We build assembly machines in which a guided slide presses parts together. We need a pneumatic pushing unit that drives this slide and carries it. Positions count from the machine bed, the push axis and the line through the bed's two dowels.

1. Stroke 100 mm. Rated thrust (pressure times area) 3,620 N at 6 bar. A stroke against 2,500 N takes 2 s at most. The 5 kg slide returns unloaded.
2. Filtered air at 6 bar through 6 mm tube; 10 bar must do no damage. At most 7.5 litres of free air a cycle.
3. The operator sets the thrust at the unit by hand, from 700 N up, and can read the pressure.
4. The slide takes an M16 x 1.5 male thread, 65 mm above the bed, its tip about 270 mm ahead of the dowel line at home. Under the slide are two size 15 profile rails, 300 mm long, 132 mm apart, mounting faces 37 mm above the bed, rear ends 4 mm ahead of the dowel line at home. The slide is 148 mm wide. Its tunnel over the drive is 90 mm wide and reaches 45 mm above the axis. We fit it on site.
5. Signal "slide at home" at 24 V from a steel flag 30.5 mm to either side of the axis, 150.5 mm up, 20 mm ahead of the dowel line. T-slot cylinder switches must be possible later.
6. Our cable connector needs a 20 mm opening and four M4 threads on 30 x 20 mm, centred over the axis, 197 mm up.
7. Bed: 10 mm dowels 75 mm apart; four M10 screws from below on 141 x 80 mm, the rear pair 35 mm ahead of the dowel line.
8. Room 440 x 200 x 240 mm with the slide home; 15 kg at most, for one fitter.
9. Four cycles a minute, two shifts, near dropped screws. Guides shielded at the sides, greased without dismantling. Wear parts from catalogues, changed in our workshop. Drive mounting to ISO 21287.
10. 50 units a year, at most 1,500 euros each, tooling included.

---

**What the thrust and the tunnel leave over**

3,620 N at 6 bar needs 6,033 mm² of piston. At 10 bar the same area gives 6,033 N, and that sizes the frame.

One piston would have to be 88 mm across, so a 100 mm standard bore. With 6 mm walls that is a 112 mm body in a 90 mm tunnel. An 80 mm bore is still 92 mm wide and gives only 3,016 N. Length is freer: the room is 440 mm.

So I put two 63 mm pistons in line, in a body 75.5 mm square and 296 mm long. Both push on the advance; only the front one pulls back, since the return is unloaded. The advance area is two bores less the 16 mm rod between them: π/4 × (2 × 63² − 16²) = 6,033 mm². The swept volumes take 6.2 litres of free air a cycle at 6 bar; the 100 mm bore would take nearly 11.

A complete bought tandem cylinder is the rival. It saves design work but ties the workshop to its maker's seal kits. I build the cylinder from machined pieces around catalogue seals, bushes and guide rings.

**Getting air to both pistons from the rear**

An elbow on the front cap would stand 18 mm and more above the body, into the slide's tunnel. Both G1/8 ports therefore sit on top of the rear cap.

Advance air enters behind the rear piston and runs on through the 6 mm bore of the inner rod. The rod's tip butts on the front piston, where cross grooves let the air out. The room ahead of the rear piston breathes through a sintered filter in the partition's underside.

Return air has to reach the front. An outside pipe has 7 mm beside the body, too little for its fittings. Air round a tie would need seals at the tie's screws. So it gets its own 4.5 mm channel in the upper corner, with a 6 x 1 O-ring at each of the four joints. Slanted 3.3 mm drillings in the end caps finish the path without plugs.

**Holding the cylinder together**

ISO 21287 wants M8 threads on a 56.5 mm square, just where the ties belong. Sleeve nuts tapped right through do both jobs: the tie enters from inside, the mounting screw from outside. At 10 N m each tie pulls about 10 / (0.2 × 0.008) = 6.3 kN. Four give 25 kN against at most 6.0 kN from the air.

The barrels are 6063 cylinder profile tube, bought by the metre, sawn and bored. A dedicated extrusion or casting would load its tooling onto 50 units a year. Both barrels are alike, as are both pistons and all eight sleeve nuts. The barrel's wall between a sleeve's hole and the front seat, 1.85 mm, sees about 1 MPa × 32.25 / 1.85 = 17 MPa at 10 bar.

The caps and partition are 6061, sawn from square bar, turned and milled. Bonded ferrite rings in the pistons and slots in the profile allow switches later.

**Rods and their ends**

The piston rod is 20 mm stainless 303, which leaves a shoulder behind the M16 thread. Its weakest section under thrust is the 13.8 mm relief: 6,033 N / 150 mm² = 40 MPa. The inner rod is 16 mm stainless tube. Both are turned, then ground together with the pilots that centre their pistons. Polyurethane pads end the stroke in both directions.

**A push 52 mm above its seat**

The thrust pushes the rear block back, 52 mm above its seat on the base: 6,033 N × 0.052 m = 314 N m. Standing alone on its 16 mm foot, the block's screws would have an 8 mm lever. That is 39 kN, or 9.8 kN for each of four M6, about all their preload.

Two braces, 68 mm long, run forward from the block. The front brace screws then have a 72 mm lever and see about 1.9 kN each. Two 8 mm dowels can take the whole thrust in shear, at 6,033 / 101 mm² = 60 MPa.

Block, braces and cross plate are milled 6061, to save mass. The base is S235 steel, ground underneath: three times as stiff as aluminium of the same thickness. The heads of the M4 and M6 screws from below are sunk into it.

**Guides for rails that arrive later**

The rails are on the slide, so four bought size 15 carriages lie on the base with their openings up. A 300 mm rail that moves 100 mm always covers 200 mm. At 137.5 mm pitch the carriages span 197.5 mm, as wide as the rails allow. Shoulders on the base line them up. They stay on their transport rails, which hold the balls until the slide's rails push them out.

Stainless guards cover the sides, with windows for the grease nipples. One bent piece serves either side.

**Sensor, regulator and tubes**

The cross plate straddles the cylinder on the braces' front ends. It holds an M12 inductive sensor 2 mm from the flag, with a second hole for a flag on the other side, and the connector's opening.

A bought regulator with gauge sits on a brace and goes in the advance line. It passes 130 l/min of free air. Against 2,500 N the air is at 4.1 bar, so the rod makes 2.17 l/s / 5.14 / 6,033 mm² = 70 mm/s.

The machine brings valves, tubes and the sensor's lead, including the tube from regulator to elbow, and the guard round the slide.

**Assembly and service**

The cylinder is stacked from the rear cap forward. Each barrel's front mouth is wider than the piston seal and leads it into the bore. The four front sleeve nuts close the stack, and it is leak-tested.

Block and braces go on the base, then the cylinder from above, the cross plate over it, carriages, guards, regulator and sensor. To take the cylinder out, the slide and the cross plate come off first. Seals then change without parting pistons from rods.

**Check against the brief**

1. Stroke: met, 100 mm between pads. Rated thrust: met, 3,620 N before friction. Time: 1.4 s by calculation, to be tested.
2. 10 bar: met by calculation, 17 MPa in the barrel's 1.85 mm wall against a yield of about 170 MPa; pressure test to follow. Tube: met, though it has only 27 mm above the bed to turn under the regulator's inlet, so it must bend to a 24 mm radius. Air: met, 6.2 litres swept; the 1.3 left allow 0.2 litres of passages and tubes.
3. Setting: met, from 1 bar or 603 N, with gauge.
4. Slide: met. The rod's tip is 269.5 mm ahead of the dowel line, 65 mm up; the rails lie 132 mm apart, 37 mm up, on carriages rated 7.2 kN each for a 49 N slide. The body leaves 7 mm each side in the tunnel. The rails stop only 2 mm ahead of the cross plate. On the return they close on a finger there with π/4 × (63² − 20²) × 0.6 = 1,680 N, so the machine must bring an interlocked guard round the slide's travel, with the regulator outside it.
5. Home signal: met, 2 mm gap for a 4 mm sensor. Later switches: slots and magnets are there; the field, an estimated 5 mT in the slot, is to be tested.
6. Connector: met, a 20 mm opening and four M4 on 30 x 20 mm, 197 mm up.
7. Bed: met, dowel holes 75 mm apart, M10 on 141 x 80 mm, the rear pair 35 mm ahead.
8. Room: met, 395 x 179 x 217 mm. Mass: met, under 13 kg.
9. Cycle rate: 15 s a cycle leave over 13 s after the 1.4 s push; the return time is to be tested. Shielding: met at home once the two spare 10 mm windows in each guard get plugs, missed at full stroke, when the rails stand about 100 mm out past the guards. Guards that much longer at the front come as a left and a right piece, and make the unit 395 + 100 = 495 mm long: may they pass the 440 mm of room? Catalogue wear parts: met for seals, bushes and guide rings, missed for the four cushion pads, which are turned from polyurethane tube. Catalogue polyurethane O-rings must replace them; cord and grooves have to be worked out from the impact, then tested. Greasing: met, the nipples stand out through the guards. ISO 21287: met, M8 on a 56.5 mm square.
10. Cost: not costed; quotes, tooling included, must be summed against 1,500 euros before release. Stock profile, repeated pieces and bought guides serve it.

Weak spots:
- The inner rod bears on only 39 mm² of the front piston, near 80 MPa at 10 bar, a third of 6061-T6's yield.
- The walls round the corner O-ring grooves thin to about 0.75 mm at the chamfers of the sleeves' holes.
- The regulator limits the speed.
- With the air dumped, only seal friction holds the slide. Open: does the bed lie level? If not, a rod lock must be added.
- The machine must throttle the return, to spare the pads; the speed they allow has yet to be worked out.

**A gap that crushes, turned pads and bare rails**

The model that follows still has the turned pads and the short side guards, without plugs. The O-rings and the quotes hold up its release; the longer side guards wait for the buyer's answer. The interlocked guard is the machine's part: until it is fitted, the slide must not run under air.

design.py (build123d, millimetres) builds the pieces and their assembly, and ends with product, the parts list, where each made piece names the folder of its shop programs. Its other words: bodies: what moves as one, the first standing still; joins: how the copies of a body hold; joints: a tree, each at 0 in the pose drawn; after: joints that move first; holds_by: the pair that keeps a setting, or hand, or load; flexible: thin and springy; stops: copies that meet at the end of a range; followers: pushed along until they touch; cables: drawn only; order: each copy with the way it comes from, and how far; show: about six seconds of the product at work; stands: false if it is held, hung or bolted down; mounted: what a wall, door or bench holds; comes_out: pulls right out; part_of: the larger machine; yearly: how many are made in a year; spec: the ratings, loads, sizes and flows of such a product; drives: what moves each axis; tools: tool points with their payload. Part 1 of 2:

FILE: design.py
"""Pneumatic pushing unit: a two-stage compact cylinder, 63 x 100, in a frame with four guide carriages."""

import math

from build123d import *


AXIS_Z = 65
STROKE = 100
EDGE = 0.5  # chamfer of milled outlines and lead-in of seats
DRILL_POINT = 140

# Metric screws: pitch, tap drill, clearance hole, counterbore
PITCH = {3: 0.5, 4: 0.7, 6: 1, 8: 1.25, 10: 1.5}
TAP_DRILL = {3: 2.5, 4: 3.3, 6: 5, 8: 6.8, 10: 8.5}
CLEAR = {3: 3.4, 4: 4.5, 6: 6.6, 8: 9}
COUNTERBORE = {3: 6, 4: 8, 6: 11, 8: 14}
CAP_HEAD = {3: (5.5, 2.5), 4: (7, 3), 6: (10, 5), 8: (13, 6)}  # ISO 4762: head, key

# Cylinder profile. In these pieces z runs rearward along the rod, and y is up.
BORE = 63
CAP_SQUARE = 75.5
BARREL_SQUARE = 75.1
FLANK_DROP = 2  # the sides curve in by this toward top and bottom
FLANK_HEIGHT = 12
CORNER_R, CAP_EDGE = 0.8, 0.3
SLOT_AT = 15
SLOT_DEPTH = 5
CAP_SLOT = 6
SLOT_MOUTH, SLOT_ROOM, SLOT_LIP = 5.2, 6.4, 1.2  # T-slot for cylinder switches
TIE_SQUARE = 56.5  # ISO 21287
CAP_T = 15
BARREL_L = 122
PARTITION_T = 22
CYLINDER_L = 2 * CAP_T + 2 * BARREL_L + PARTITION_T
BOSS_D, BOSS_L, BOSS_EDGE = 42, 12, 1
SPIGOT_L, SPIGOT_PLAY, SPIGOT_EDGE = 4, 0.06, 0.3
# The pistons go in at a barrel's front end. There the spigot's seat is wider than the fitted piston seal (64.3), and a 16 degree cone leads on into the bore.
SPIGOT_SEAT = {1: 64.5, -1: BORE}  # for a spigot that points rearward, and forward
SEAT_L, CONE_L = 3.8, 2.6
RING_LEAD = (1, 0.4)  # length and depth of the chamfer that leads a spigot's O-ring in
RING_GROOVE_DEPTH, RING_GROOVE_W, RING_GROOVE_AT = 1.2, 2.1, 0.9  # its depth counts from the seat's wall
MOUTH_RING, BARREL_RING = (62, 1.5), (60, 1.5)  # in a barrel's front and rear end

# Ties and cap screws. At 10 N m each pulls 6.3 kN, and its head presses the cap with 69 MPa. The cylinder screws pull on the same ties, and take the same torque.
CORNERS = [(sx * TIE_SQUARE / 2, sy * TIE_SQUARE / 2) for sx, sy in ((-1, 1), (1, 1), (1, -1), (-1, -1))]
TIE_D, TIE_THREAD, TIE_GRIP = 8, 16, 12
HEAD_D, HEAD_H, HEAD_SEAT = 15.9, 5, 16.4
HEAD_SINK = 0.3  # the rear heads lie this far under the cap's face, which alone bears on the thrust block
SLEEVE_D, SLEEVE_L, SLEEVE_HOLE = 11.3, 32, 11.7
SLEEVE_ROOM = SLEEVE_L - CAP_T + 2  # depth of its hole in the barrel
SOCKET_AF, SOCKET_DEPTH, SOCKET_SINK = 8, 3.5, 11
SOCKET_PILOT, SOCKET_PILOT_DEPTH = 8.2, 4.5
TIE_L = CYLINDER_L - 2 * (SLEEVE_L - TIE_GRIP)
TIE_HOLE, PROFILE_HOLE = 8.4, 9.5  # in the partition, and as extruded in the barrel
PIN_AT, PIN_D, PIN_L = (20, 33.5), 3, 8  # a pin clocks each joint
PIN_REAM, PIN_DRILL, PIN_HOLE, PIN_HOLE_DEPTH = 5, 7, 3.2, 4.5  # its seat in the barrel, and its hole in a cap

# Air ways
PORT_D, PORT_PITCH, PORT_DRILL = 9.73, 0.907, 8.8  # G1/8, ISO 228
PORT_THREAD, PORT_DEPTH = 8.5, 16
PORT_Y, PORT_BACK = 11.5, 7.5
FEED_D, FEED_HEIGHT = 5, 23  # from the far port into the rear stage
RETURN_D, RETURN_AT = 4.5, (-18.3, 32.7)  # the return air's own channel; its axis is 4.7 or more from the top face, the bore's mouth and the nearest tie's hole
CORNER_RING, CORNER_GROOVE_OD, CORNER_GROOVE_ID, CORNER_GROOVE_DEPTH = (6, 1), 8, 5.4, 0.75  # its face seals: squeezed 25%, the groove 81% full
SLANT_D, SLANT_SPOT, SLANT_TILT, SLANT_TURN = 3.3, 4.8, 45, 25  # in each end cap a slanted drilling leads it down and inward
SLANT_FRONT_L, SLANT_REAR_L, INLET_ALONG = 15, 11.5, 14.4  # the front stage's inlet meets it this far along
MARK_BACK, MARK_HEIGHT, MARK_SINK, MARK_DEPTH = 10.5, 29.5, 5.8, 1.6  # on the return air's side of each end cap; blind, as the wall there is too thin for a plug
VENT_D, VENT_DROP, VENT_DEPTH = 5, 25.5, 14
FILTER_D, FILTER_T, FILTER_SEAT_D, FILTER_SEAT = 8, 3, 7.92, 3.5

# Pistons, rods and what guides and seals them
PISTON_D, PISTON_T, HUB_D, HUB_L = 62.5, 12, 24, 5.5
SEAL_GROOVE_D, SEAL_GROOVE_W, SEAL_GROOVE_AT = 53, 3.4, 1.6
BAND_D, BAND_T, BAND_W, BAND_SLIT = 62.9, 1.45, 4, 2
BAND_GROOVE_D, BAND_GROOVE_W, BAND_GROOVE_AT = 60, 4.2, 6.4
MAGNET_OD, MAGNET_ID, MAGNET_T, MAGNET_PLAY = 57, 45, 4, 0.1
AIR_GROOVE_W, AIR_GROOVE_DEPTH, AIR_GROOVE_L = 4, 3, 48
PAD_OD, PAD_ID, PAD_T, PAD_SEAT, PAD_PLAY = 42, 28, 3, 2, 0.2
PAD_BEAD_D, PAD_BEAD_W, PAD_GROOVE_D, PAD_GROOVE_W, PAD_GROOVE_AT = 43.2, 1, 43.5, 1, 0.2
HUB_RECESS_D, HUB_RECESS_L = 25, 6  # the hub clears the bush with the pad squeezed flat
ROD_D, INNER_D, ROD_PLAY = 20, 16, 0.03  # both are ground to f7 for their bushes
INNER_BORE = 6
KEY_AF, KEY_DEPTH, KEY_SINK, KEY_PILOT, KEY_PILOT_DEPTH = 8, 8, 10, 8.2, 10  # a hexagon socket in the inner rod's tip, by which it is tightened
STUD_D, STUD_PITCH, STUD_L, STUD_RELIEF = 12, 1.25, 16, (10.2, 2)
STUD_PILOT_D, STUD_PILOT_L, STUD_PILOT_SEAT = 12.5, 3, 3.5  # ground with the rod, it centres the piston
ROD_END_D, ROD_END_PITCH, ROD_END_L, ROD_END_RELIEF = 16, 1.5, 28, (13.8, 3)  # M16 x 1.5
ROD_OUT = 21.5  # shoulder ahead of the cap, retracted
FLATS_AF, FLATS_L, FLATS_RAMP = 17, 6.5, 30  # the rod seal's lip rides up the ramp at the flats' end
ROD_LEAD, INNER_LEAD = (2, 0.7), (1.5, 0.5)  # lead-ins for the seals' lips: length, depth
ROD_TURN, NUT_TURN, NUT_GAP = -25, 5, 1.5
NUT_AF, NUT_T = 24, 8  # ISO 4035
BUSH_L, ROD_BUSH_OD, INNER_BUSH_OD = 15, 23, 18  # ISO 3547; sold oversize, they take their size from an H7 seat
BUSH_LEAD_ANGLE, ROD_BUSH_LEAD, INNER_BUSH_LEAD, SEAT_LEAD = 20, 1, 0.6, 1
JOINT_TURN = 90  # a bush's joint lies to the side, out of the load
ROD_CLEAR = 0.6
LIP_PRESS, SEAT_PRESS = 0.45, 0.2  # a free seal stands this far past the face that it runs on, and past its groove's floor
WIPER_MOUTH, WIPER_LIP = 25, 1.5
WIPER_OD, WIPER_GROOVE_W = 28, 6.5
LIP_SEAL_OD, LIP_GROOVE_W, LIP_MOUTH, LIP_WALL = 22, 4.5, 19.5, 1.2
PILOT_D, PILOT_DEPTH, PILOT_L, PILOT_BORE, PILOT_PLAY = 12, 2.6, 5, 8.5, 0.03  # ISO 21287 centring bore

PARTITION_X = CAP_T + BARREL_L
REAR_CAP_X = CYLINDER_L - CAP_T
FRONT_PISTON_X = PARTITION_X - SPIGOT_L - (PAD_T - PAD_SEAT)  # rear faces, retracted
REAR_PISTON_X = REAR_CAP_X - SPIGOT_L - (PAD_T - PAD_SEAT)
ROD_L = FRONT_PISTON_X - PISTON_T - HUB_L + ROD_OUT
INNER_L = REAR_PISTON_X - PISTON_T - HUB_L - FRONT_PISTON_X

# Base
BASE_FRONT, BASE_W, BASE_T = -82, 166, 15
LEDGE_Z, LEDGE_Y = 13, 49
BASE_FILLET = 8.5
MOUNT_HOLES = [(x, y) for x in (44, 185) for y in (-40, 40)]
MACHINE_DOWEL_D, MACHINE_DOWELS = 10, [(220, -37.5), (220, 37.5)]
FOOT_SINK = 6.5  # counterbores in the underside
FOOT_THREAD, FOOT_DRILL = 13, 15.5
DOWEL_D, DOWEL_L, DOWEL_REAM, DOWEL_DRILL = 8, 16, 9, 11
DOWEL_TIGHT, DOWEL_PLAY = 0.03, 0.02  # in the base, and in the block
FIELD_REAR = CYLINDER_L - 0.5  # the raised field stops short of the block, which its dowels alone locate

# Thrust block and braces
BLOCK_T, BLOCK_W, BLOCK_TOP, BLOCK_CORNER = 16, 132, 114, 20
BLOCK_SCREWS_Y, BLOCK_DOWELS_Y = (-42, -14, 14, 42), (-58, 58)
BLOCK_SINK = {8: 10, 6: 12}
BASE_REAR = CYLINDER_L + BLOCK_T
BRACE_T, BRACE_TOP = 12, 85
BRACE_Y = LEDGE_Y + BRACE_T / 2
BRACE_SCREWS_Z = (34, 64)
BRACE_THREAD, BRACE_DRILL = 15.5, 18
BRACE_FOOT_PITCH = 44

# Cross plate
PLATE_X, PLATE_T, PLATE_TOP = 218, 10, 217
BRACE_FRONT = PLATE_X + PLATE_T
BRACE_L = CYLINDER_L - BRACE_FRONT
BRACE_X = BRACE_FRONT + BRACE_L / 2
ARCH_W, ARCH_TOP, ARCH_R = 100, 117, 20
NOTCH_Z, NOTCH_R = 88, 8
SHOULDER_SLOPE, SHOULDER_FILLET = 50, 5
LOW_SHOULDER_Y, LOW_SHOULDER_Z = 73.5, 109
HIGH_SHOULDER_Y, HIGH_SHOULDER_Z = 51, 154
TAB_W, TAB_CORNER = 51, 5
EYE_D, EYE_Z, EYE_PATTERN = 20, 197, (30, 20)
SENSOR_Y, SENSOR_Z = 30.5, 150.5
CLIP_Z, CLIP_PITCH = 129, 24
LEG_HOLES = [(-79.5, 68.5), (-70, 48.5)]
EDGE_HOLES_Z, EDGE_THREAD, EDGE_DRILL = (61, 81), 8, 10.5
PLATE_SINK = 6

# Guides: size 15 ball carriages, mounted upside down
GUIDE_Y = 66
CARRIAGES_X = (-52, 85.5)
CARRIAGE_W, CARRIAGE_H, CARRIAGE_L, CARRIAGE_HOLES = 34, 19.5, 39.8, 26
CARRIAGE_THREAD = 6
END_PIECE_L, END_PIECE_W, END_PLATE_T, END_PLATE_GAP = 9.3, 33, 0.8, 1
END_SEAL_W, END_SEAL_T = 19, 1.2
END_SEAL_Z, END_SEAL_EAR, END_SEAL_PRESS = 7, (1.2, 3), 0.2
END_SCREWS, END_SCREW_D, END_SCREW_GRIP = [(-12.5, 9), (12.5, 9)], 2, 4
NIPPLE_X, NIPPLE_Z = 24, 4
RAIL_W, RAIL_H, RAIL_WAIST, RAIL_TOP, RAIL_PLAY = 15, 15, 11, 24, 0.2  # section of a size 15 profile rail
RAIL_L, RAIL_WALL, RAIL_CELL = 101, 1.2, 13.4
RAIL_FLOOR, RAIL_WINDOW = 6, 22
RAIL_NOSE_L, RAIL_NOSE = 8, 2.2  # both ends taper, so that a drooping rail finds the next carriage
RAIL_DENTS, RAIL_DENT_Z, RAIL_DENT = (-27, -17.5, 17.5, 27), 18, (5, 0.5, 1.2)
RAILS_X = {-1: (-30.5, 80.5), 1: (-20.5, 82.5)}  # near and far side

# Guards
GUARD_L, GUARD_T, GUARD_FOOT, GUARD_BEND_Z = 299, 1.5, 0.5, 32
LIP_L, LIP_ANGLE, LIP_R, LIP_CORNER = 14, 30, 1.5, 3
GUARD_X = (BASE_FRONT + PLATE_X) / 2
GUARD_SCREWS, GUARD_SCREW_Z = (-143, -55, 55, 143), 5
GUARD_SCREW_HOLE, GUARD_SINK = 4.6, 6.72  # ISO 10642 M3
GUARD_THREAD, GUARD_DRILL, GUARD_MOUTH = 8, 10, 4
GUARD_WINDOWS, GUARD_WINDOW_D, GUARD_HOLES_Z = (-96, -41.5, 41.5, 96), 10, 16
GUARD_SMALL, GUARD_SMALL_D, LIP_HOLE_D, LIP_HOLE_AT = (-70, -55, 55, 70), 3, 3.4, 6.5

# Bought units
ELBOW_HEX, ELBOW_HEIGHT, ELBOW_REACH, ELBOW_STUD, TUBE_D = 13, 18, 21, 6, 6
ELBOW_TURNS = (-68, 78)  # near and far, from +x
SENSOR_D, SENSOR_PITCH, SENSOR_FRONT, SENSOR_THREAD, SENSOR_L = 12, 1, 202, 52, 66  # M12 x 1
SENSOR_NUT_AF, SENSOR_NUT_T = 17, 4
REG_X, REG_Z, REG_L, REG_W = 230, 37, 24, 21
REG_GAUGE_Z, REG_SPINDLE_Z = 40, 19.5  # over the regulator's underside
REG_GAUGE_X, REG_SPINDLE_X = 34, 50  # where the gauge and the spindle leave the body
REG_STUD_D, REG_STUD_L = 8, 6  # their fine threads
GAUGE_HEX_L, GAUGE_CASE_L, GAUGE_SPIGOT = 5, 5, (12, 2)
GAUGE_TICKS, GAUGE_SWEEP = 9, 270
REG_INLET_X, REG_OUTLET_X, REG_TOP, REG_FOOT = 10, 18, 51, -7
REG_SCREWS = [(20.5, 5), (5, 35)]
REG_SINK = 4
REG_Y = -(LEDGE_Y + BRACE_T + REG_W / 2)

UP = (Align.CENTER, Align.CENTER, Align.MIN)
DOWN = (Align.CENTER, Align.CENTER, Align.MAX)


def tan(degrees):
    return math.tan(math.radians(degrees))


def mirrored(half):
    """A closed outline from its half on +x."""
    return [*half, *[(-p[0], *p[1:]) for p in reversed(half)]]


def section(points, plane=Plane.XZ):
    """A sketch from corners (x, y) or (x, y, radius)."""
    with BuildSketch() as sketch:
        with BuildLine():
            Polyline(*[p[:2] for p in points], close=True)
        make_face()
        for x, y, radius in (p for p in points if len(p) == 3):
            fillet(sketch.vertices().sort_by_distance((x, y, 0))[0], radius)
    return plane * sketch.sketch


def drilled(d, depth, thread=None, mouth=None):
    """What a drill takes out, from z = 0 down, with its point. thread: (d, depth), or a reamed length; mouth: a 90 degree countersink."""
    top = thread[0] if thread else d
    points = [(0, 1), ((mouth or top) / 2, 1)]
    if mouth:
        points += [(mouth / 2, 0), (top / 2, -(mouth - top) / 2)]
    if thread:
        points += [(top / 2, -thread[1]), (d / 2, -thread[1])]
    points += [(d / 2, -depth), (0, -depth - d / 2 / tan(DRILL_POINT / 2))]
    with BuildPart(mode=Mode.PRIVATE) as tool:
        revolve(section(points), Axis.Z)
    return tool.part


def tapped(d, thread, drill):
    return drilled(TAP_DRILL[d], drill, (d, thread), d + 0.6)


def facing(origin, normal):
    return Location(Plane(origin, z_dir=normal))


# ---------------------------------------------------------------- cylinder


def profile_outline(square, slot):
    """Corners of the extruded section: a flat top, curved flanks, and two switch slots in each side and in the bottom. slot: (along, into) corners of one slot."""
    h = square / 2
    flank_r = (FLANK_HEIGHT**2 + FLANK_DROP**2) / (2 * FLANK_DROP)
    lean = math.asin(FLANK_HEIGHT / flank_r)
    knee = h - FLANK_HEIGHT + flank_r * math.tan(lean / 2)
    straight = 1  # the flank leaves its arc this far short of the corner
    corner, knee = (h - FLANK_DROP, h, CORNER_R), (h, knee, flank_r - straight / math.tan(lean / 2))
    half = [(SLOT_AT + a, -h + b) for a, b in slot]
    half += [(corner[0], -corner[1], corner[2]), (knee[0], -knee[1], knee[2])]
    half += [(h - b, at + a) for at in (-SLOT_AT, SLOT_AT) for a, b in slot]
    return mirrored([*half, knee, corner])


CAP_OUTLINE = profile_outline(CAP_SQUARE, [])
BARREL_OUTLINE = profile_outline(BARREL_SQUARE, mirrored([(-SLOT_MOUTH / 2, 0), (-SLOT_MOUTH / 2, SLOT_LIP), (-SLOT_ROOM / 2, SLOT_LIP), (-SLOT_ROOM / 2, SLOT_DEPTH)]))
BORE_FRONT = [(SPIGOT_SEAT[1] / 2 + RING_LEAD[1], 0), (SPIGOT_SEAT[1] / 2, RING_LEAD[0]), (SPIGOT_SEAT[1] / 2, SEAT_L), (BORE / 2, SEAT_L + CONE_L)]
BORE_REAR = [(BORE / 2, BARREL_L - RING_LEAD[0]), (BORE / 2 + RING_LEAD[1], BARREL_L)]


def cap_slots(length):
    """The switch slots run on through the caps, where they are plain."""
    with BuildPart(mode=Mode.PRIVATE) as slots:
        with Locations(*[Rot(0, 0, turn) * Pos(at, -CAP_SQUARE / 2) for turn in (-90, 0, 90) for at in (-SLOT_AT, SLOT_AT)]):
            Box(CAP_SLOT, 2 * SLOT_DEPTH, length, align=UP)
    return slots.part


def spigot_profile(face, way):
    """The spigot's outside, from the face at z = face to its tip, with the O-ring's groove."""
    r, g = (SPIGOT_SEAT[way] - SPIGOT_PLAY) / 2, SPIGOT_SEAT[way] / 2 - RING_GROOVE_DEPTH
    a, b = RING_GROOVE_AT, RING_GROOVE_AT + RING_GROOVE_W
    return [(x, face + way * z) for x, z in ((r, 0), (r, a), (g, a), (g, b), (r, b), (r, SPIGOT_L - SPIGOT_EDGE), (r - SPIGOT_EDGE, SPIGOT_L))]


def spigot(face, way):
    return section([(0, face), *spigot_profile(face, way), (0, face + way * SPIGOT_L)])


def pad_seat_profile(tip, way):
    """The cushion pad's recess in a spigot's tip."""
    return [(PAD_OD / 2 + SPIGOT_EDGE, tip), (PAD_OD / 2, tip - way * SPIGOT_EDGE), (PAD_OD / 2, tip - way * PAD_SEAT)]


def pad_groove_ends(tip, way):
    low = tip - way * (PAD_SEAT - PAD_GROOVE_AT)
    return low, low + way * PAD_GROOVE_W


def pad_groove(tip, way):
    """The undercut just over the recess's floor, which takes the pad's bead."""
    low, lip = pad_groove_ends(tip, way)
    return section([(0, low), (PAD_GROOVE_D / 2, low), (PAD_GROOVE_D / 2, lip), (0, lip)])


def bush_seat_profile(tip, bush_d, rod_d):
    """From a rearward spigot's tip inward: pad recess, room for the piston's hub, bush seat and its shoulder."""
    floor = tip - HUB_RECESS_L
    return [*pad_seat_profile(tip, 1), (HUB_RECESS_D / 2, tip - PAD_SEAT), (HUB_RECESS_D / 2, floor), (bush_d / 2 + SEAT_LEAD * tan(BUSH_LEAD_ANGLE), floor),
            (bush_d / 2, floor - SEAT_LEAD), (bush_d / 2, floor - BUSH_L), ((rod_d + ROD_CLEAR) / 2, floor - BUSH_L)]


WIPER_Z = -BOSS_L + WIPER_LIP
LIP_SEAL_Z = -SPIGOT_L + PAD_SEAT + LIP_WALL


def slant(way):
    """Direction of the slanted drilling, in a cap that lies toward way from its joint face."""
    tilt, turn = math.radians(SLANT_TILT), math.radians(SLANT_TURN)
    return Vector(math.sin(tilt) * math.sin(turn), -math.sin(tilt) * math.cos(turn), way * math.cos(tilt))


INLET = Vector(*RETURN_AT, CAP_T) + slant(-1) * INLET_ALONG


def mark_at(outer, way):
    return (-CAP_SQUARE / 2, MARK_HEIGHT, outer - way * MARK_BACK)


def cap_holes(outer, inner, slant_l, sink=0):
    """The holes of an end cap with its faces at z = outer and inner: for the cap screws, the pin and the return air, and the mark."""
    way = 1 if outer > inner else -1
    with BuildPart(mode=Mode.PRIVATE) as holes:
        with Locations(*[facing((x, y, outer), (0, 0, way)) for x, y in CORNERS]):
            Cylinder(HEAD_SEAT / 2, HEAD_H + sink, align=DOWN)
            Cylinder(SLEEVE_HOLE / 2, CAP_T, align=DOWN)
        with Locations(facing((*PIN_AT, inner), (0, 0, -way))):
            add(drilled(PIN_HOLE, PIN_HOLE_DEPTH, mouth=PIN_HOLE + 2 * SPIGOT_EDGE))
        with Locations(facing((*RETURN_AT, inner), (0, 0, way))):  # the spot's flank lies square to the slanted drill
            Cone(SLANT_SPOT / 2, 0, SLANT_SPOT / 2, align=UP)
        with Locations(facing((*RETURN_AT, inner), -slant(way))):
            add(drilled(SLANT_D, slant_l))
        with Locations(facing(mark_at(outer, way), (-1, 0, 0))):
            add(drilled(SLANT_D, MARK_DEPTH, mouth=MARK_SINK))
    return holes.part


def pilot_bore():
    with BuildPart(mode=Mode.PRIVATE) as bore:
        revolve(section([(0, 0), (PILOT_D / 2 + SPIGOT_EDGE, 0), (PILOT_D / 2, -SPIGOT_EDGE), (PILOT_D / 2, -PILOT_DEPTH), (0, -PILOT_DEPTH)]), Axis.Z)
    return bore.part


def make_barrel():
    """Cylinder profile tube as sold by the metre, with four like corner holes; a supplier's section differs a little from this outline"""
    with BuildPart() as barrel:
        extrude(section(BARREL_OUTLINE, Plane.XY), BARREL_L, dir=(0, 0, 1))
        revolve(section([(0, 0), *BORE_FRONT, *BORE_REAR, (0, BARREL_L)]), Axis.Z, mode=Mode.SUBTRACT)
        with Locations(*CORNERS):
            Hole(PROFILE_HOLE / 2)
        with Locations(RETURN_AT):
            Hole(RETURN_D / 2)
        for end, out in ((0, -1), (BARREL_L, 1)):
            with Locations(*[facing((x, y, end), (0, 0, out)) for x, y in CORNERS]):
                Cylinder(SLEEVE_HOLE / 2, SLEEVE_ROOM, align=DOWN, mode=Mode.SUBTRACT)
                Cone(SLEEVE_HOLE / 2, SLEEVE_HOLE / 2 + SPIGOT_EDGE, SPIGOT_EDGE, align=DOWN, mode=Mode.SUBTRACT)
            with Locations(facing((*PIN_AT, end), (0, 0, out))):
                add(drilled(PIN_D - 0.2, PIN_DRILL, (PIN_D - DOWEL_TIGHT, PIN_REAM), PIN_D + 2 * SPIGOT_EDGE), mode=Mode.SUBTRACT)
            with BuildSketch(Plane((*RETURN_AT, end), z_dir=(0, 0, out))):
                Circle(CORNER_GROOVE_OD / 2)
                Circle(CORNER_GROOVE_ID / 2, mode=Mode.SUBTRACT)
            extrude(amount=-CORNER_GROOVE_DEPTH, mode=Mode.SUBTRACT)
    return barrel.part


def make_front_cap():
    tip, clear = CAP_T + SPIGOT_L, (ROD_D + ROD_CLEAR) / 2
    with BuildPart() as cap:
        extrude(section(CAP_OUTLINE, Plane.XY), CAP_T, dir=(0, 0, 1))
        chamfer(cap.faces().sort_by(Axis.Z)[0].edges(), CAP_EDGE)
        add(cap_slots(CAP_T), mode=Mode.SUBTRACT)
        Cylinder(BOSS_D / 2, BOSS_L, align=DOWN)
        chamfer(cap.faces().sort_by(Axis.Z)[0].edges(), BOSS_EDGE)
        revolve(spigot(CAP_T, 1), Axis.Z)
        revolve(section([(0, tip), *bush_seat_profile(tip, ROD_BUSH_OD, ROD_D), (clear, WIPER_Z + WIPER_GROOVE_W), (WIPER_OD / 2, WIPER_Z + WIPER_GROOVE_W), (WIPER_OD / 2, WIPER_Z),
                         (WIPER_MOUTH / 2, WIPER_Z), (WIPER_MOUTH / 2, -BOSS_L + SPIGOT_EDGE), (WIPER_MOUTH / 2 + SPIGOT_EDGE, -BOSS_L), (0, -BOSS_L)]), Axis.Z, mode=Mode.SUBTRACT)
        revolve(pad_groove(tip, 1), Axis.Z, mode=Mode.SUBTRACT)
        add(cap_holes(0, CAP_T, SLANT_FRONT_L), mode=Mode.SUBTRACT)
        with Locations((INLET.X, INLET.Y, tip)):
            add(drilled(RETURN_D, tip - INLET.Z + RETURN_D / 4), mode=Mode.SUBTRACT)
    return cap.part


def make_partition():
    tip, clear = PARTITION_T + SPIGOT_L, (INNER_D + ROD_CLEAR) / 2
    with BuildPart() as partition:
        extrude(section(CAP_OUTLINE, Plane.XY), PARTITION_T, dir=(0, 0, 1))
        add(cap_slots(PARTITION_T), mode=Mode.SUBTRACT)
        revolve(spigot(PARTITION_T, 1), Axis.Z)
        revolve(spigot(0, -1), Axis.Z)
        revolve(section([(0, tip), *bush_seat_profile(tip, INNER_BUSH_OD, INNER_D), (clear, LIP_SEAL_Z + LIP_GROOVE_W), (LIP_SEAL_OD / 2, LIP_SEAL_Z + LIP_GROOVE_W), (LIP_SEAL_OD / 2, LIP_SEAL_Z),
                         (LIP_MOUTH / 2, LIP_SEAL_Z), (LIP_MOUTH / 2, PAD_SEAT - SPIGOT_L), *reversed(pad_seat_profile(-SPIGOT_L, -1)), (0, -SPIGOT_L)]), Axis.Z, mode=Mode.SUBTRACT)
        revolve(pad_groove(tip, 1), Axis.Z, mode=Mode.SUBTRACT)
        revolve(pad_groove(-SPIGOT_L, -1), Axis.Z, mode=Mode.SUBTRACT)
        for d, places in ((TIE_HOLE, CORNERS), (RETURN_D, [RETURN_AT]), (PIN_HOLE, [PIN_AT])):
            with Locations(*places):
                Hole(d / 2)
        with Locations(facing((*PIN_AT, 0), (0, 0, -1)), (*PIN_AT, PARTITION_T)):
            Cone(PIN_HOLE / 2, PIN_HOLE / 2 + SPIGOT_EDGE, SPIGOT_EDGE, align=DOWN, mode=Mode.SUBTRACT)
        with Locations((0, -VENT_DROP, tip)):  # the room ahead of the rear piston breathes here
            add(drilled(RETURN_D, tip - PARTITION_T / 2), mode=Mode.SUBTRACT)
        with Locations(facing((0, -CAP_SQUARE / 2, PARTITION_T / 2), (0, -1, 0))):
            add(drilled(VENT_D, VENT_DEPTH, (FILTER_SEAT_D, FILTER_SEAT), FILTER_D + 0.6), mode=Mode.SUBTRACT)
    return partition.part


def make_rear_cap():
    with BuildPart() as cap:
        extrude(section(CAP_OUTLINE, Plane.XY), CAP_T, dir=(0, 0, 1))
        chamfer(cap.faces().sort_by(Axis.Z)[-1].edges(), CAP_EDGE)
        add(cap_slots(CAP_T), mode=Mode.SUBTRACT)
        revolve(spigot(0, -1), Axis.Z)
        revolve(section([(0, -SPIGOT_L), *pad_seat_profile(-SPIGOT_L, -1), (0, PAD_SEAT - SPIGOT_L)]), Axis.Z, mode=Mode.SUBTRACT)
        revolve(pad_groove(-SPIGOT_L, -1), Axis.Z, mode=Mode.SUBTRACT)
        with Locations((0, 0, CAP_T)):
            add(pilot_bore(), mode=Mode.SUBTRACT)
        add(cap_holes(CAP_T, 0, SLANT_REAR_L, HEAD_SINK), mode=Mode.SUBTRACT)
        with Locations(*[facing((y, CAP_SQUARE / 2, CAP_T - PORT_BACK), (0, 1, 0)) for y in (-PORT_Y, PORT_Y)]):
            add(drilled(PORT_DRILL, PORT_DEPTH, (PORT_D, PORT_THREAD), PORT_D + 0.6), mode=Mode.SUBTRACT)
        with Locations(facing((PORT_Y, FEED_HEIGHT, -SPIGOT_L), (0, 0, -1))):
            add(drilled(FEED_D, SPIGOT_L + CAP_T - PORT_BACK), mode=Mode.SUBTRACT)
    return cap.part


PILOT_SEAT = [(STUD_PILOT_D / 2 + SPIGOT_EDGE, 0), (STUD_PILOT_D / 2, SPIGOT_EDGE), (STUD_PILOT_D / 2, STUD_PILOT_SEAT)]  # from the hub's face inward


def make_piston():
    """z = 0 is the rear face."""
    r, e, hub = PISTON_D / 2, SPIGOT_EDGE, -PISTON_T - HUB_L
    with BuildPart() as piston:
        revolve(section([(STUD_D / 2, 0), (r - e, 0), (r, -e), (r, e - PISTON_T), (r - e, -PISTON_T), (HUB_D / 2, -PISTON_T), (HUB_D / 2, hub + EDGE), (HUB_D / 2 - EDGE, hub),
                         *[(x, hub + z) for x, z in PILOT_SEAT], (STUD_D / 2, hub + STUD_PILOT_SEAT)]), Axis.Z)
        for d, w, at in ((SEAL_GROOVE_D, SEAL_GROOVE_W, SEAL_GROOVE_AT), (BAND_GROOVE_D, BAND_GROOVE_W, BAND_GROOVE_AT)):
            with BuildSketch(Plane.XY.offset(-at)):
                Circle(BORE)
                Circle(d / 2, mode=Mode.SUBTRACT)
            extrude(amount=-w, mode=Mode.SUBTRACT)
        with BuildSketch(Plane.XY.offset(-PISTON_T)):
            Circle((MAGNET_OD + MAGNET_PLAY) / 2)
            Circle((MAGNET_ID - MAGNET_PLAY) / 2, mode=Mode.SUBTRACT)
        extrude(amount=MAGNET_T + MAGNET_PLAY, mode=Mode.SUBTRACT)
        with BuildSketch():  # cross grooves lead the air past the cushion pad and the hollow rod's tip
            SlotOverall(AIR_GROOVE_L, AIR_GROOVE_W)
            SlotOverall(AIR_GROOVE_L, AIR_GROOVE_W, rotation=90)
        extrude(amount=-AIR_GROOVE_DEPTH, mode=Mode.SUBTRACT)
    return piston.part


def stud_profile(d, length, relief, lead, foot=0):
    """A rod's threaded end as (radius, length from the shoulder), from the tip to the relief's end, which lies at foot."""
    return [(d / 2 - lead, length), (d / 2, length - lead), (d / 2, foot + relief[1]), (relief[0] / 2, foot + relief[1]), (relief[0] / 2, foot)]


STUD = stud_profile(STUD_D, STUD_L, STUD_RELIEF, 1, STUD_PILOT_L)
PILOT_R = (STUD_PILOT_D - ROD_PLAY) / 2
STUD_PILOT = [(PILOT_R - SPIGOT_EDGE, STUD_PILOT_L), (PILOT_R, STUD_PILOT_L - SPIGOT_EDGE), (PILOT_R, 0)]
ROD_END = stud_profile(ROD_END_D, ROD_END_L, ROD_END_RELIEF, 1.2)


def make_piston_rod():
    """z = 0 is the shoulder that bears on the piston."""
    r, flat, end = (ROD_D - ROD_PLAY) / 2, FLATS_AF / 2, FLATS_L - ROD_L
    with BuildPart() as rod:
        revolve(section([(0, STUD_L), *STUD, *STUD_PILOT, (r - SPIGOT_EDGE, 0), (r, -SPIGOT_EDGE), (r, ROD_LEAD[0] - ROD_L), (r - ROD_LEAD[1], -ROD_L),
                         *[(x, -ROD_L - z) for x, z in reversed(ROD_END)], (0, -ROD_L - ROD_END_L)]), Axis.Z)
        for way in (-1, 1):
            extrude(section([(way * flat, -ROD_L), (way * flat, end), (way * ROD_D, end + (ROD_D - flat) / tan(FLATS_RAMP)), (way * ROD_D, -ROD_L)], Plane.YZ), ROD_D, both=True, mode=Mode.SUBTRACT)
    return rod.part


def make_inner_rod():
    """Hollow: it carries the advance air into the front stage, and its tip pushes the front piston."""
    r = (INNER_D - ROD_PLAY) / 2
    with BuildPart() as rod:
        revolve(section([(INNER_BORE / 2, STUD_L), *STUD, *STUD_PILOT, (r - SPIGOT_EDGE, 0), (r, -SPIGOT_EDGE), (r, INNER_LEAD[0] - INNER_L), (r - INNER_LEAD[1], -INNER_L),
                         (INNER_BORE / 2, -INNER_L)]), Axis.Z)
        with Locations(facing((0, 0, -INNER_L), (0, 0, -1))):
            add(drilled(KEY_PILOT, KEY_PILOT_DEPTH, mouth=KEY_SINK), mode=Mode.SUBTRACT)
        with BuildSketch(Plane.XY.offset(-INNER_L)):
            RegularPolygon(KEY_AF / 2, 6, major_radius=False)
        extrude(amount=KEY_DEPTH, mode=Mode.SUBTRACT)
    return rod.part


TIE_LEAD = 0.9


def make_tie_rod():
    with BuildPart() as tie:
        Cylinder(TIE_D / 2, TIE_L, align=UP)
        chamfer(tie.edges().filter_by(GeomType.CIRCLE), TIE_LEAD)
    return tie.part


def make_cap_screw():
    """A sleeve nut, tapped right through: the tie goes into its foot, a mounting screw into its head. z = 0 is the head's top."""
    h, s, t = HEAD_D / 2, SLEEVE_D / 2, TIE_D / 2
    with BuildPart() as screw:
        revolve(section([(SOCKET_SINK / 2, 0), (h - EDGE, 0), (h, -EDGE), (h, -HEAD_H), (s, -HEAD_H), (s, EDGE - SLEEVE_L), (s - EDGE, -SLEEVE_L), (t + SPIGOT_EDGE, -SLEEVE_L), (t, SPIGOT_EDGE - SLEEVE_L),
                         (t, -SOCKET_PILOT_DEPTH), (SOCKET_PILOT / 2, -SOCKET_PILOT_DEPTH), (SOCKET_PILOT / 2, -(SOCKET_SINK - SOCKET_PILOT) / 2 / tan(60))]), Axis.Z)
        with BuildSketch():
            RegularPolygon(SOCKET_AF / 2, 6, major_radius=False)
        extrude(amount=-SOCKET_DEPTH, mode=Mode.SUBTRACT)
    return screw.part


def make_cushion_pad():
    """z = 0 lies on the recess's floor; the bead snaps behind its lip."""
    bead, body = PAD_BEAD_D / 2, (PAD_OD - PAD_PLAY) / 2
    with BuildPart() as pad:
        revolve(section([(PAD_ID / 2, 0), (bead - EDGE, 0), (bead, EDGE), (bead, PAD_BEAD_W), (body, PAD_BEAD_W), (body, PAD_T), (PAD_ID / 2, PAD_T)]), Axis.Z)
    return pad.part


# ---------------------------------------------------------------- frame

BASE_OUTLINE = [(x, y, *r) for y, x, *r in mirrored([(-BASE_W / 2, BASE_FRONT), (-BASE_W / 2, BRACE_FRONT), (-BLOCK_W / 2, BRACE_FRONT, BASE_FILLET), (-BLOCK_W / 2, BASE_REAR)])]
CARRIAGE_PLACES = [(x, side * GUIDE_Y) for side in (-1, 1) for x in CARRIAGES_X]
CARRIAGE_PATTERN = [(sx * CARRIAGE_HOLES / 2, sy * CARRIAGE_HOLES / 2) for sx in (-1, 1) for sy in (-1, 1)]
CARRIAGE_SCREWS = [(x + dx, y + dy) for x, y in CARRIAGE_PLACES for dx, dy in CARRIAGE_PATTERN]
EDGE_POCKETS = [(x, y) for x, y in CARRIAGE_SCREWS if abs(y) > GUIDE_Y]  # these heads lie in pockets that open behind the guards
BLOCK_X = CYLINDER_L + BLOCK_T / 2
FOOT_SCREWS = [(BLOCK_X, y) for y in BLOCK_SCREWS_Y] + [(BRACE_X + way * BRACE_FOOT_PITCH / 2, side * BRACE_Y) for side in (-1, 1) for way in (-1, 1)]
DOWELS = [(BLOCK_X, y) for y in BLOCK_DOWELS_Y]
GUARD_SCREW_PLACES = [((GUARD_X + x, side * BASE_W / 2, GUARD_SCREW_Z), (0, side, 0)) for side in (-1, 1) for x in GUARD_SCREWS]


def make_base():
    with BuildPart() as base:
        extrude(section(BASE_OUTLINE, Plane.XY), LEDGE_Z, dir=(0, 0, 1))
        top, bottom = base.edges().group_by(Axis.Z)[-1], base.edges().group_by(Axis.Z)[0]
        chamfer([*bottom, *top.sort_by(Axis.X)[1:]], EDGE)
        with Locations((BASE_FRONT, 0, LEDGE_Z)):  # the raised field: its shoulders line up carriages and braces
            Box(FIELD_REAR - BASE_FRONT, 2 * LEDGE_Y, BASE_T - LEDGE_Z, align=(Align.MIN, Align.CENTER, Align.MIN))
        chamfer(base.edges().group_by(Axis.Z)[-1].sort_by(Axis.X)[0], EDGE)
        with Locations(*[(x, y, BASE_T) for x, y in MOUNT_HOLES]):
            CounterSinkHole(10 / 2, 10.6 / 2, counter_sink_angle=90)  # M10
        with Locations(*[(x, y, BASE_T) for x, y in MACHINE_DOWELS]):
            CounterSinkHole(MACHINE_DOWEL_D / 2, MACHINE_DOWEL_D / 2 + EDGE, counter_sink_angle=90)
        with Locations(*[(x, y, LEDGE_Z) for x, y in DOWELS]):
            CounterSinkHole((DOWEL_D - DOWEL_TIGHT) / 2, DOWEL_D / 2 + SPIGOT_EDGE, counter_sink_angle=90)
        for d, places in ((4, CARRIAGE_SCREWS), (6, FOOT_SCREWS)):
            with Locations(*[facing((x, y, 0), (0, 0, -1)) for x, y in places]):
                CounterBoreHole(CLEAR[d] / 2, COUNTERBORE[d] / 2, FOOT_SINK)
        with Locations(*[(x, y + math.copysign(COUNTERBORE[4] / 2, y), 0) for x, y in EDGE_POCKETS]):
            Box(COUNTERBORE[4], COUNTERBORE[4], FOOT_SINK, align=UP, mode=Mode.SUBTRACT)
        with Locations(*[facing(*place) for place in GUARD_SCREW_PLACES]):
            add(drilled(TAP_DRILL[3], GUARD_DRILL, (3, GUARD_THREAD), GUARD_MOUTH), mode=Mode.SUBTRACT)
    return base.part


# The block and the cross plate lie as seen from behind: x across, y the height over the floor, z rearward.
BLOCK_OUTLINE = mirrored([(BLOCK_W / 2, LEDGE_Z), (BLOCK_W / 2, BLOCK_TOP - BLOCK_CORNER), (BLOCK_W / 2 - BLOCK_CORNER, BLOCK_TOP)])
BRACE_SCREWS = [(side * BRACE_Y, z) for side in (-1, 1) for z in BRACE_SCREWS_Z]
CYLINDER_SCREWS = [(x, AXIS_Z + y) for x, y in CORNERS]


def dowel_hole():
    return drilled(DOWEL_D - 0.2, DOWEL_DRILL, (DOWEL_D + DOWEL_PLAY, DOWEL_REAM), DOWEL_D + 0.6)


def make_thrust_block():
    with BuildPart() as block:
        extrude(section(BLOCK_OUTLINE, Plane.XY), BLOCK_T, dir=(0, 0, 1))
        chamfer(block.edges().filter_by(Axis.Z, reverse=True), EDGE)
        for d, places in ((8, CYLINDER_SCREWS), (6, BRACE_SCREWS)):
            with Locations(*[(x, y, BLOCK_T) for x, y in places]):
                CounterBoreHole(CLEAR[d] / 2, COUNTERBORE[d] / 2, BLOCK_SINK[d])
        with Locations(facing((0, AXIS_Z, 0), (0, 0, -1))):
            add(pilot_bore(), mode=Mode.SUBTRACT)
        with Locations(*[facing((y, LEDGE_Z, BLOCK_T / 2), (0, -1, 0)) for y in BLOCK_SCREWS_Y]):
            add(tapped(6, FOOT_THREAD, FOOT_DRILL), mode=Mode.SUBTRACT)
        with Locations(*[facing((y, LEDGE_Z, BLOCK_T / 2), (0, -1, 0)) for y in BLOCK_DOWELS_Y]):
            add(dowel_hole(), mode=Mode.SUBTRACT)
    return block.part


BRACE_OUTLINE = mirrored([(BRACE_L / 2, LEDGE_Z), (BRACE_L / 2, BRACE_TOP)])
BRACE_REG_HOLES = [(REG_X + x - BRACE_X, REG_Z + z) for x, z in REG_SCREWS]
BRACE_END_HOLES = [((way * BRACE_L / 2, z, BRACE_T / 2), (way, 0, 0)) for way in (-1, 1) for z in BRACE_SCREWS_Z]


def make_brace():
    """It lies flat: x along the unit, y the height over the floor. The base's shoulder and the block's face locate it."""
    with BuildPart() as brace:
        extrude(section(BRACE_OUTLINE, Plane.XY), BRACE_T, dir=(0, 0, 1))
        chamfer(brace.edges().filter_by(Axis.Z, reverse=True), EDGE)
        with Locations(*[(x, y, BRACE_T) for x, y in BRACE_REG_HOLES]):
            CounterSinkHole(3 / 2, 3.6 / 2, counter_sink_angle=90)  # M3
        with Locations(*[facing(*place) for place in BRACE_END_HOLES]):
            add(tapped(6, BRACE_THREAD, BRACE_DRILL), mode=Mode.SUBTRACT)
        with Locations(*[facing((way * BRACE_FOOT_PITCH / 2, LEDGE_Z, BRACE_T / 2), (0, -1, 0)) for way in (-1, 1)]):
            add(tapped(6, FOOT_THREAD, FOOT_DRILL), mode=Mode.SUBTRACT)
    return brace.part


PLATE_OUTLINE = mirrored([
    (ARCH_W / 2, ARCH_TOP, ARCH_R), (ARCH_W / 2, LEDGE_Z), (BASE_W / 2, LEDGE_Z), (BASE_W / 2, NOTCH_Z), (LOW_SHOULDER_Y, NOTCH_Z, NOTCH_R), (LOW_SHOULDER_Y, LOW_SHOULDER_Z),
    (HIGH_SHOULDER_Y, LOW_SHOULDER_Z + (LOW_SHOULDER_Y - HIGH_SHOULDER_Y) * tan(SHOULDER_SLOPE), SHOULDER_FILLET), (HIGH_SHOULDER_Y, HIGH_SHOULDER_Z),
    (TAB_W / 2, HIGH_SHOULDER_Z + (HIGH_SHOULDER_Y - TAB_W / 2) * tan(SHOULDER_SLOPE), SHOULDER_FILLET), (TAB_W / 2, PLATE_TOP - TAB_CORNER), (TAB_W / 2 - TAB_CORNER, PLATE_TOP)])
EYE_HOLES = [(sx * EYE_PATTERN[0] / 2, EYE_Z + sy * EYE_PATTERN[1] / 2) for sx in (-1, 1) for sy in (-1, 1)]
SENSOR_HOLES = [(side * SENSOR_Y, SENSOR_Z) for side in (-1, 1)]
CLIP_HOLES = [(side * SENSOR_Y + way * CLIP_PITCH / 2, CLIP_Z) for side in (-1, 1) for way in (-1, 1)]
PLATE_EDGE_HOLES = [((-BASE_W / 2, z, PLATE_T / 2), (-1, 0, 0)) for z in EDGE_HOLES_Z]


def make_cross_plate():
    with BuildPart() as plate:
        extrude(section(PLATE_OUTLINE, Plane.XY), PLATE_T, dir=(0, 0, 1))
        chamfer(plate.edges().filter_by(Axis.Z, reverse=True), EDGE)
        for d, places in ((EYE_D, [(0, EYE_Z)]), (SENSOR_D, SENSOR_HOLES), (4, EYE_HOLES), (3, CLIP_HOLES + LEG_HOLES)):  # the eye; M12 x 1, M4 and M3 threads
            with Locations(*[facing((x, y, z), (0, 0, out)) for x, y in places for z, out in ((0, -1), (PLATE_T, 1))]):
                CounterSinkHole(d / 2, d / 2 + 0.3, counter_sink_angle=90)
        with Locations(*[facing((x, y, 0), (0, 0, -1)) for x, y in BRACE_SCREWS]):
            CounterBoreHole(CLEAR[6] / 2, COUNTERBORE[6] / 2, PLATE_SINK)
        with Locations(*[(0, z, 0) for z in BRACE_SCREWS_Z]):  # the counterbores open into the arch; these screws carry next to no shear
            Box(2 * BRACE_Y, COUNTERBORE[6], PLATE_SINK, align=UP, mode=Mode.SUBTRACT)
        with Locations(*[facing(*place) for place in PLATE_EDGE_HOLES]):
            add(tapped(4, EDGE_THREAD, EDGE_DRILL), mode=Mode.SUBTRACT)
    return plate.part


def make_guard():
    """It lies on its outer face: y is the height over the floor, and the lip rises toward +z."""
    along = Vector(math.cos(math.radians(LIP_ANGLE)), math.sin(math.radians(LIP_ANGLE)))
    tip = Vector(GUARD_BEND_Z, 0) + along * LIP_L
    inner_tip = tip + Vector(-along.Y, along.X) * GUARD_T
    lip = Plane((0, GUARD_BEND_Z, 0), x_dir=(1, 0, 0), z_dir=(0, -along.Y, along.X))
    with BuildPart() as guard:
        extrude(section([(GUARD_FOOT, 0), (GUARD_BEND_Z, 0, LIP_R + GUARD_T), (tip.X, tip.Y), (inner_tip.X, inner_tip.Y),
                         (GUARD_BEND_Z - GUARD_T * tan(LIP_ANGLE / 2), GUARD_T, LIP_R), (GUARD_FOOT, GUARD_T)], Plane.YZ), GUARD_L / 2, both=True)
        fillet(guard.edges().filter_by(Axis((0, 0, 0), lip.z_dir)).group_by(Axis.Y)[-1], LIP_CORNER)
        for d, places in ((GUARD_WINDOW_D, GUARD_WINDOWS), (GUARD_SMALL_D, GUARD_SMALL)):
            with Locations(*[(x, GUARD_HOLES_Z, 0) for x in places]):
                Hole(d / 2)
        with Locations(*[facing((x, GUARD_SCREW_Z, 0), (0, 0, -1)) for x in GUARD_SCREWS]):
            CounterSinkHole(GUARD_SCREW_HOLE / 2, GUARD_SINK / 2, counter_sink_angle=90)
        with BuildSketch(lip):
            with Locations(*[(x, LIP_HOLE_AT) for x in GUARD_SMALL]):
                Circle(LIP_HOLE_D / 2)
        extrude(amount=GUARD_T, mode=Mode.SUBTRACT)
    return guard.part


# ---------------------------------------------------------------- bought pieces


def rail_outline(play=0.0, nose=0.0):
    """The rail upside down, (y, z) over the carriage's mounting face: head below, waist, foot on top. At a nose all but the foot's rim is drawn in by so much."""
    foot, w, waist, head = RAIL_W / 2 + play, RAIL_W / 2 + play - nose, RAIL_WAIST / 2 + play - nose, RAIL_TOP - RAIL_H
    slope, shift = (RAIL_W - RAIL_WAIST) / 2, nose * tan(22.5)
    return mirrored([(w - 1.5 + nose - shift, head - play + nose), (w, head + 1.5 - play + shift), (w, head + 4 - shift), (waist, head + 4 + slope - shift),
                     (waist, RAIL_TOP - 3 - slope + shift), (foot, RAIL_TOP - 3 + nose), (foot, RAIL_TOP)])


def cell_outline(floor, nose=0.0):
    wide, narrow = RAIL_W / 2 - RAIL_WALL, RAIL_WAIST / 2 - RAIL_WALL - nose
    return mirrored([(narrow, RAIL_TOP - RAIL_H + floor + nose), (narrow, RAIL_TOP - 4.5 + nose * tan(22.5)), (wide, RAIL_TOP - 2.5 + nose), (wide, RAIL_TOP)])


def make_dummy_rail():
    """The moulded transport rail in which a carriage is delivered: it keeps the balls in until the slide's steel rail pushes it out."""
    tip, root, narrow = RAIL_L / 2, RAIL_L / 2 - RAIL_NOSE_L, RAIL_WAIST / 2 - RAIL_WALL
    middle, cell_l = RAIL_L - 4 * RAIL_CELL - 2 * RAIL_WALL, RAIL_CELL - RAIL_WALL
    with BuildPart() as rail:
        loft([section(rail_outline(nose=nose), Plane.YZ.offset(x)) for x, nose in ((0, 0), (root, 0), (tip, RAIL_NOSE))], ruled=True)
        loft([section(cell_outline(RAIL_WALL, nose), Plane.YZ.offset(x))  # the end cell has a floor
              for x, nose in ((tip - RAIL_CELL, 0), (root, 0), (tip - RAIL_WALL, RAIL_NOSE * (1 - RAIL_WALL / RAIL_NOSE_L)))], ruled=True, mode=Mode.SUBTRACT)
        extrude(section(cell_outline(0), Plane.YZ.offset(tip - 2 * RAIL_CELL)), cell_l, dir=(1, 0, 0), mode=Mode.SUBTRACT)
        mirror(about=Plane.YZ)
        extrude(section(cell_outline(0), Plane.YZ), middle / 2, both=True, mode=Mode.SUBTRACT)
        with BuildSketch(Plane.XY.offset(RAIL_TOP - RAIL_FLOOR)):  # the long cell's floor, with a window
            Rectangle(middle, 2 * narrow)
            Rectangle(RAIL_WINDOW, 2 * narrow - 2 * RAIL_WALL, mode=Mode.SUBTRACT)
        extrude(amount=-RAIL_WALL)
        with Locations(*[(x, side * (RAIL_WAIST - RAIL_DENT[1]) / 2, RAIL_DENT_Z) for x in RAIL_DENTS for side in (-1, 1)]):
            Box(*RAIL_DENT, mode=Mode.SUBTRACT)
    return rail.part

def make_carriage():
    w = CARRIAGE_W / 2
    with BuildPart() as carriage:
        extrude(section(mirrored([(w - EDGE, 0), (w, EDGE), (w, 4), (w - 0.5, 4.5), (w - 0.5, 6), (w, 6.5), (w, CARRIAGE_H - 1.2), (w - 0.8, CARRIAGE_H), (w - 5, CARRIAGE_H), (w - 5, CARRIAGE_H - 0.6)]), Plane.YZ), CARRIAGE_L / 2, both=True)
        extrude(section(rail_outline(RAIL_PLAY), Plane.YZ), CARRIAGE_L, both=True, mode=Mode.SUBTRACT)
        with Locations(*CARRIAGE_PATTERN):
            Cylinder(4 / 2, CARRIAGE_THREAD + 1, align=UP, mode=Mode.SUBTRACT)
        with Locations(*[facing((way * CARRIAGE_L / 2, y, z), (way, 0, 0)) for way in (-1, 1) for y, z in END_SCREWS]):
            Cylinder(END_SCREW_D / 2, END_SCREW_GRIP + 0.6, align=DOWN, mode=Mode.SUBTRACT)
    return carriage.part


def end_seal_blank():
    """The end seal's plate, and its pocket in the end piece; two ears keep it there."""
    w, (ear, ear_h) = END_SEAL_W / 2, END_SEAL_EAR
    outline = mirrored([(w + ear, END_SEAL_Z), (w + ear, END_SEAL_Z + ear_h), (w, END_SEAL_Z + ear_h), (w, CARRIAGE_H)])
    return section(outline, Plane.YZ.offset(CARRIAGE_L / 2 + END_PIECE_L - END_SEAL_T))


def make_end_piece():
    """Turns the balls round at a carriage's end; it has a grease port in each side."""
    w = END_PIECE_W / 2
    with BuildPart() as piece:
        extrude(section(mirrored([(w, 0.5), (w, CARRIAGE_H - 1.5), (w - 1.2, CARRIAGE_H - 0.3), (w - 4.5, CARRIAGE_H - 0.3), (w - 4.5, CARRIAGE_H)]), Plane.YZ.offset(CARRIAGE_L / 2)), END_PIECE_L, dir=(1, 0, 0))
        extrude(section(rail_outline(RAIL_PLAY), Plane.YZ), CARRIAGE_L, both=True, mode=Mode.SUBTRACT)
        extrude(end_seal_blank(), END_SEAL_T, dir=(1, 0, 0), mode=Mode.SUBTRACT)
        with Locations(*[facing((NIPPLE_X, side * w, NIPPLE_Z), (0, side, 0)) for side in (-1, 1)]):
            Cylinder(3 / 2, 5, align=DOWN, mode=Mode.SUBTRACT)
        with Locations(*[facing((CARRIAGE_L / 2, y, z), (1, 0, 0)) for y, z in END_SCREWS]):
            Hole(END_SCREW_D / 2 + 0.1)
    return piece.part


def make_end_seal():
    """It lies behind the end plate, and its lip hugs the rail."""
    with BuildPart() as seal:
        extrude(end_seal_blank(), END_SEAL_T, dir=(1, 0, 0))
        extrude(section(rail_outline(-END_SEAL_PRESS), Plane.YZ), CARRIAGE_L, both=True, mode=Mode.SUBTRACT)
    return seal.part


def make_end_plate():
    w, x = END_PIECE_W / 2 - 0.5, CARRIAGE_L / 2 + END_PIECE_L
    with BuildPart() as plate:
        extrude(section(mirrored([(w, 1, 1), (w, CARRIAGE_H - 0.5, 1)]), Plane.YZ.offset(x)), END_PLATE_T, dir=(1, 0, 0))
        extrude(section(rail_outline(END_PLATE_GAP), Plane.YZ), CARRIAGE_L, both=True, mode=Mode.SUBTRACT)
        with Locations(facing((x, 0, NIPPLE_Z + 0.5), (1, 0, 0))):
            Hole(3.5 / 2)
        with Locations(*[facing((x + END_PLATE_T, y, z), (1, 0, 0)) for y, z in END_SCREWS]):  # its two captive screws
            Cone(2.1, 1.6, 1.2, align=UP)
            Cylinder(END_SCREW_D / 2, END_PLATE_T + END_PIECE_L + END_SCREW_GRIP, align=DOWN)
        with BuildSketch(Plane.YZ.offset(x + END_PLATE_T + 1.2)):
            with Locations(*END_SCREWS):
                RegularPolygon(0.9, 6)
        extrude(amount=-1, mode=Mode.SUBTRACT)
    return plate.part


def make_grease_nipple():
    with BuildPart() as nipple:
        with BuildSketch():
            RegularPolygon(3, 6, major_radius=False)
        extrude(amount=2.5)
        revolve(section([(0, -4), (1.5, -4), (1.5, 2.5), (2.4, 2.5), (2.4, 3.5), (3.25, 4.6), (3.25, 5.4), (2.2, 7), (0.8, 7), (0.8, 6.5), (0, 6.5)]), Axis.Z)
    return nipple.part


def make_elbow():
    """The tube goes in from +x."""
    mouth = Plane((0, 0, ELBOW_HEIGHT), x_dir=(0, 1, 0), z_dir=(1, 0, 0))
    with BuildPart() as elbow:
        with BuildSketch():
            RegularPolygon(ELBOW_HEX / 2, 6, major_radius=False, rotation=30)
        extrude(amount=5)
        revolve(section([(0, -ELBOW_STUD), (PORT_D / 2 - EDGE, -ELBOW_STUD), (PORT_D / 2, EDGE - ELBOW_STUD), (PORT_D / 2, 0), (6, 0), (6, 6), (4.6, 6), (4.6, ELBOW_HEIGHT), (0, ELBOW_HEIGHT)]), Axis.Z)
        with Locations((0, 0, ELBOW_HEIGHT)):
            Sphere(5.2)
        revolve(section([(0, 0), (0, 5), (8, 5), (9.5, 6.4), (17.5, 6.4), (18, 5.9), (18, 4.2), (19.5, 4.2), (19.5, 6), (ELBOW_REACH - EDGE, 6), (ELBOW_REACH, 5.5), (ELBOW_REACH, 0)],
                        Plane.XY.offset(ELBOW_HEIGHT)), Axis(mouth.origin, mouth.z_dir))
        with Locations((0, 0, -ELBOW_STUD)):
            Cylinder(2.5, ELBOW_STUD + ELBOW_HEIGHT + 2.5, align=UP, mode=Mode.SUBTRACT)
        with Locations(mouth):
            Cylinder(2.2, ELBOW_REACH, align=UP, mode=Mode.SUBTRACT)
        with Locations(mouth.offset(ELBOW_REACH)):
            Cylinder(TUBE_D / 2 + 0.1, 15, align=DOWN, mode=Mode.SUBTRACT)
    return elbow.part


def make_sensor():
    """z = 0 is the sensing face; the M12 plug is at the other end."""
    r = SENSOR_D / 2
    with BuildPart() as sensor:
        revolve(section([(0, 2), (r - 0.8, 2), (r - 0.8, 0.3), (r - 0.4, 0.3), (r, 0.7), (r, SENSOR_THREAD), (r - 0.4, SENSOR_THREAD), (r - 0.4, SENSOR_L - 8), (r - 0.9, SENSOR_L - 8), (r - 0.9, SENSOR_L - 7),
                         (r, SENSOR_L - 7), (r, SENSOR_L - EDGE), (r - EDGE, SENSOR_L), (4.2, SENSOR_L), (4.2, SENSOR_L - 7), (0, SENSOR_L - 7)]), Axis.Z)
        with Locations((0, 0, SENSOR_L - 7)):
            with PolarLocations(2.5, 4, 45):
                Cylinder(0.5, 5.5, align=UP)
        with Locations((0, 4, SENSOR_L - 7)):  # the plug's key
            Box(1.4, 1.4, 6, align=UP)
        with Locations(*[Rot(0, 0, a) * facing((r - 0.4, 0, SENSOR_THREAD + 3.2), (1, 0, 0)) for a in range(45, 360, 90)]):  # windows of the switching lamp
            Cylinder(1.1, 0.8, align=DOWN, mode=Mode.SUBTRACT)
    return sensor.part


def make_sensor_face():
    with BuildPart() as face:
        Cylinder(SENSOR_D / 2 - 0.8, 2, align=UP)
    return face.part


def make_nut(d, af, t):
    with BuildPart() as nut:
        with BuildSketch():
            RegularPolygon(af / 2, 6, major_radius=False)
        extrude(amount=t)
        corner = af * 0.6
        drop = (corner - af * 0.48) * tan(30)
        revolve(section([(d / 2, 0), (af * 0.48, 0), (corner, drop), (corner, t - drop), (af * 0.48, t), (d / 2, t)]), Axis.Z, mode=Mode.INTERSECT)
    return nut.part


def along_x(z, x=0):
    return Plane((x, 0, z), x_dir=(0, 1, 0), z_dir=(1, 0, 0))


def make_regulator():
    """Air comes in below and leaves on top; gauge and spindle point to +x."""
    w = REG_W / 2
    with BuildPart() as body:
        extrude(section(mirrored([(w, 0, 2), (w, REG_GAUGE_Z + w, w - 0.5)]), Plane.YZ), REG_L, dir=(1, 0, 0))
        chamfer(body.faces().sort_by(Axis.X)[-1].edges(), 0.8)
        with Locations(along_x(REG_GAUGE_Z)):
            Cylinder(8.5, REG_GAUGE_X, align=UP)
        with Locations(along_x(REG_SPINDLE_Z)):
            Cylinder(8.5, REG_SPINDLE_X, align=UP)
        chamfer(body.faces().sort_by(Axis.X)[-1].edges(), 1.5)
        with Locations((REG_OUTLET_X, 0, REG_TOP)):
            Cylinder(6.5, 10, align=DOWN)
            Cylinder(4, 7, align=DOWN, mode=Mode.SUBTRACT)
            Cylinder(2, REG_TOP - 12, align=DOWN, mode=Mode.SUBTRACT)
        with Locations((REG_INLET_X, 0, REG_FOOT)):
            Cylinder(6.5, 2 - REG_FOOT, align=UP)
            Cylinder(4, 7, align=UP, mode=Mode.SUBTRACT)
            Cylinder(2, 16 - REG_FOOT, align=UP, mode=Mode.SUBTRACT)
        with Locations(along_x(REG_GAUGE_Z, REG_GAUGE_X), along_x(REG_SPINDLE_Z, REG_SPINDLE_X)):
            Cylinder(REG_STUD_D / 2, REG_STUD_L + 1, align=DOWN, mode=Mode.SUBTRACT)
        with Locations(along_x(14, REG_INLET_X)):
            Cylinder(1.8, REG_OUTLET_X - REG_INLET_X, align=UP, mode=Mode.SUBTRACT)
        with Locations(*[facing((x, -w, z), (0, -1, 0)) for x, z in REG_SCREWS]):
            CounterBoreHole(CLEAR[3] / 2, COUNTERBORE[3] / 2, REG_SINK)
        with Locations(facing((REG_L - 4, -w, REG_GAUGE_Z + 6), (0, -1, 0))):  # window of the gauge's retaining pin
            Cylinder(2.2, 4.5, align=DOWN, mode=Mode.SUBTRACT)
    return body.part
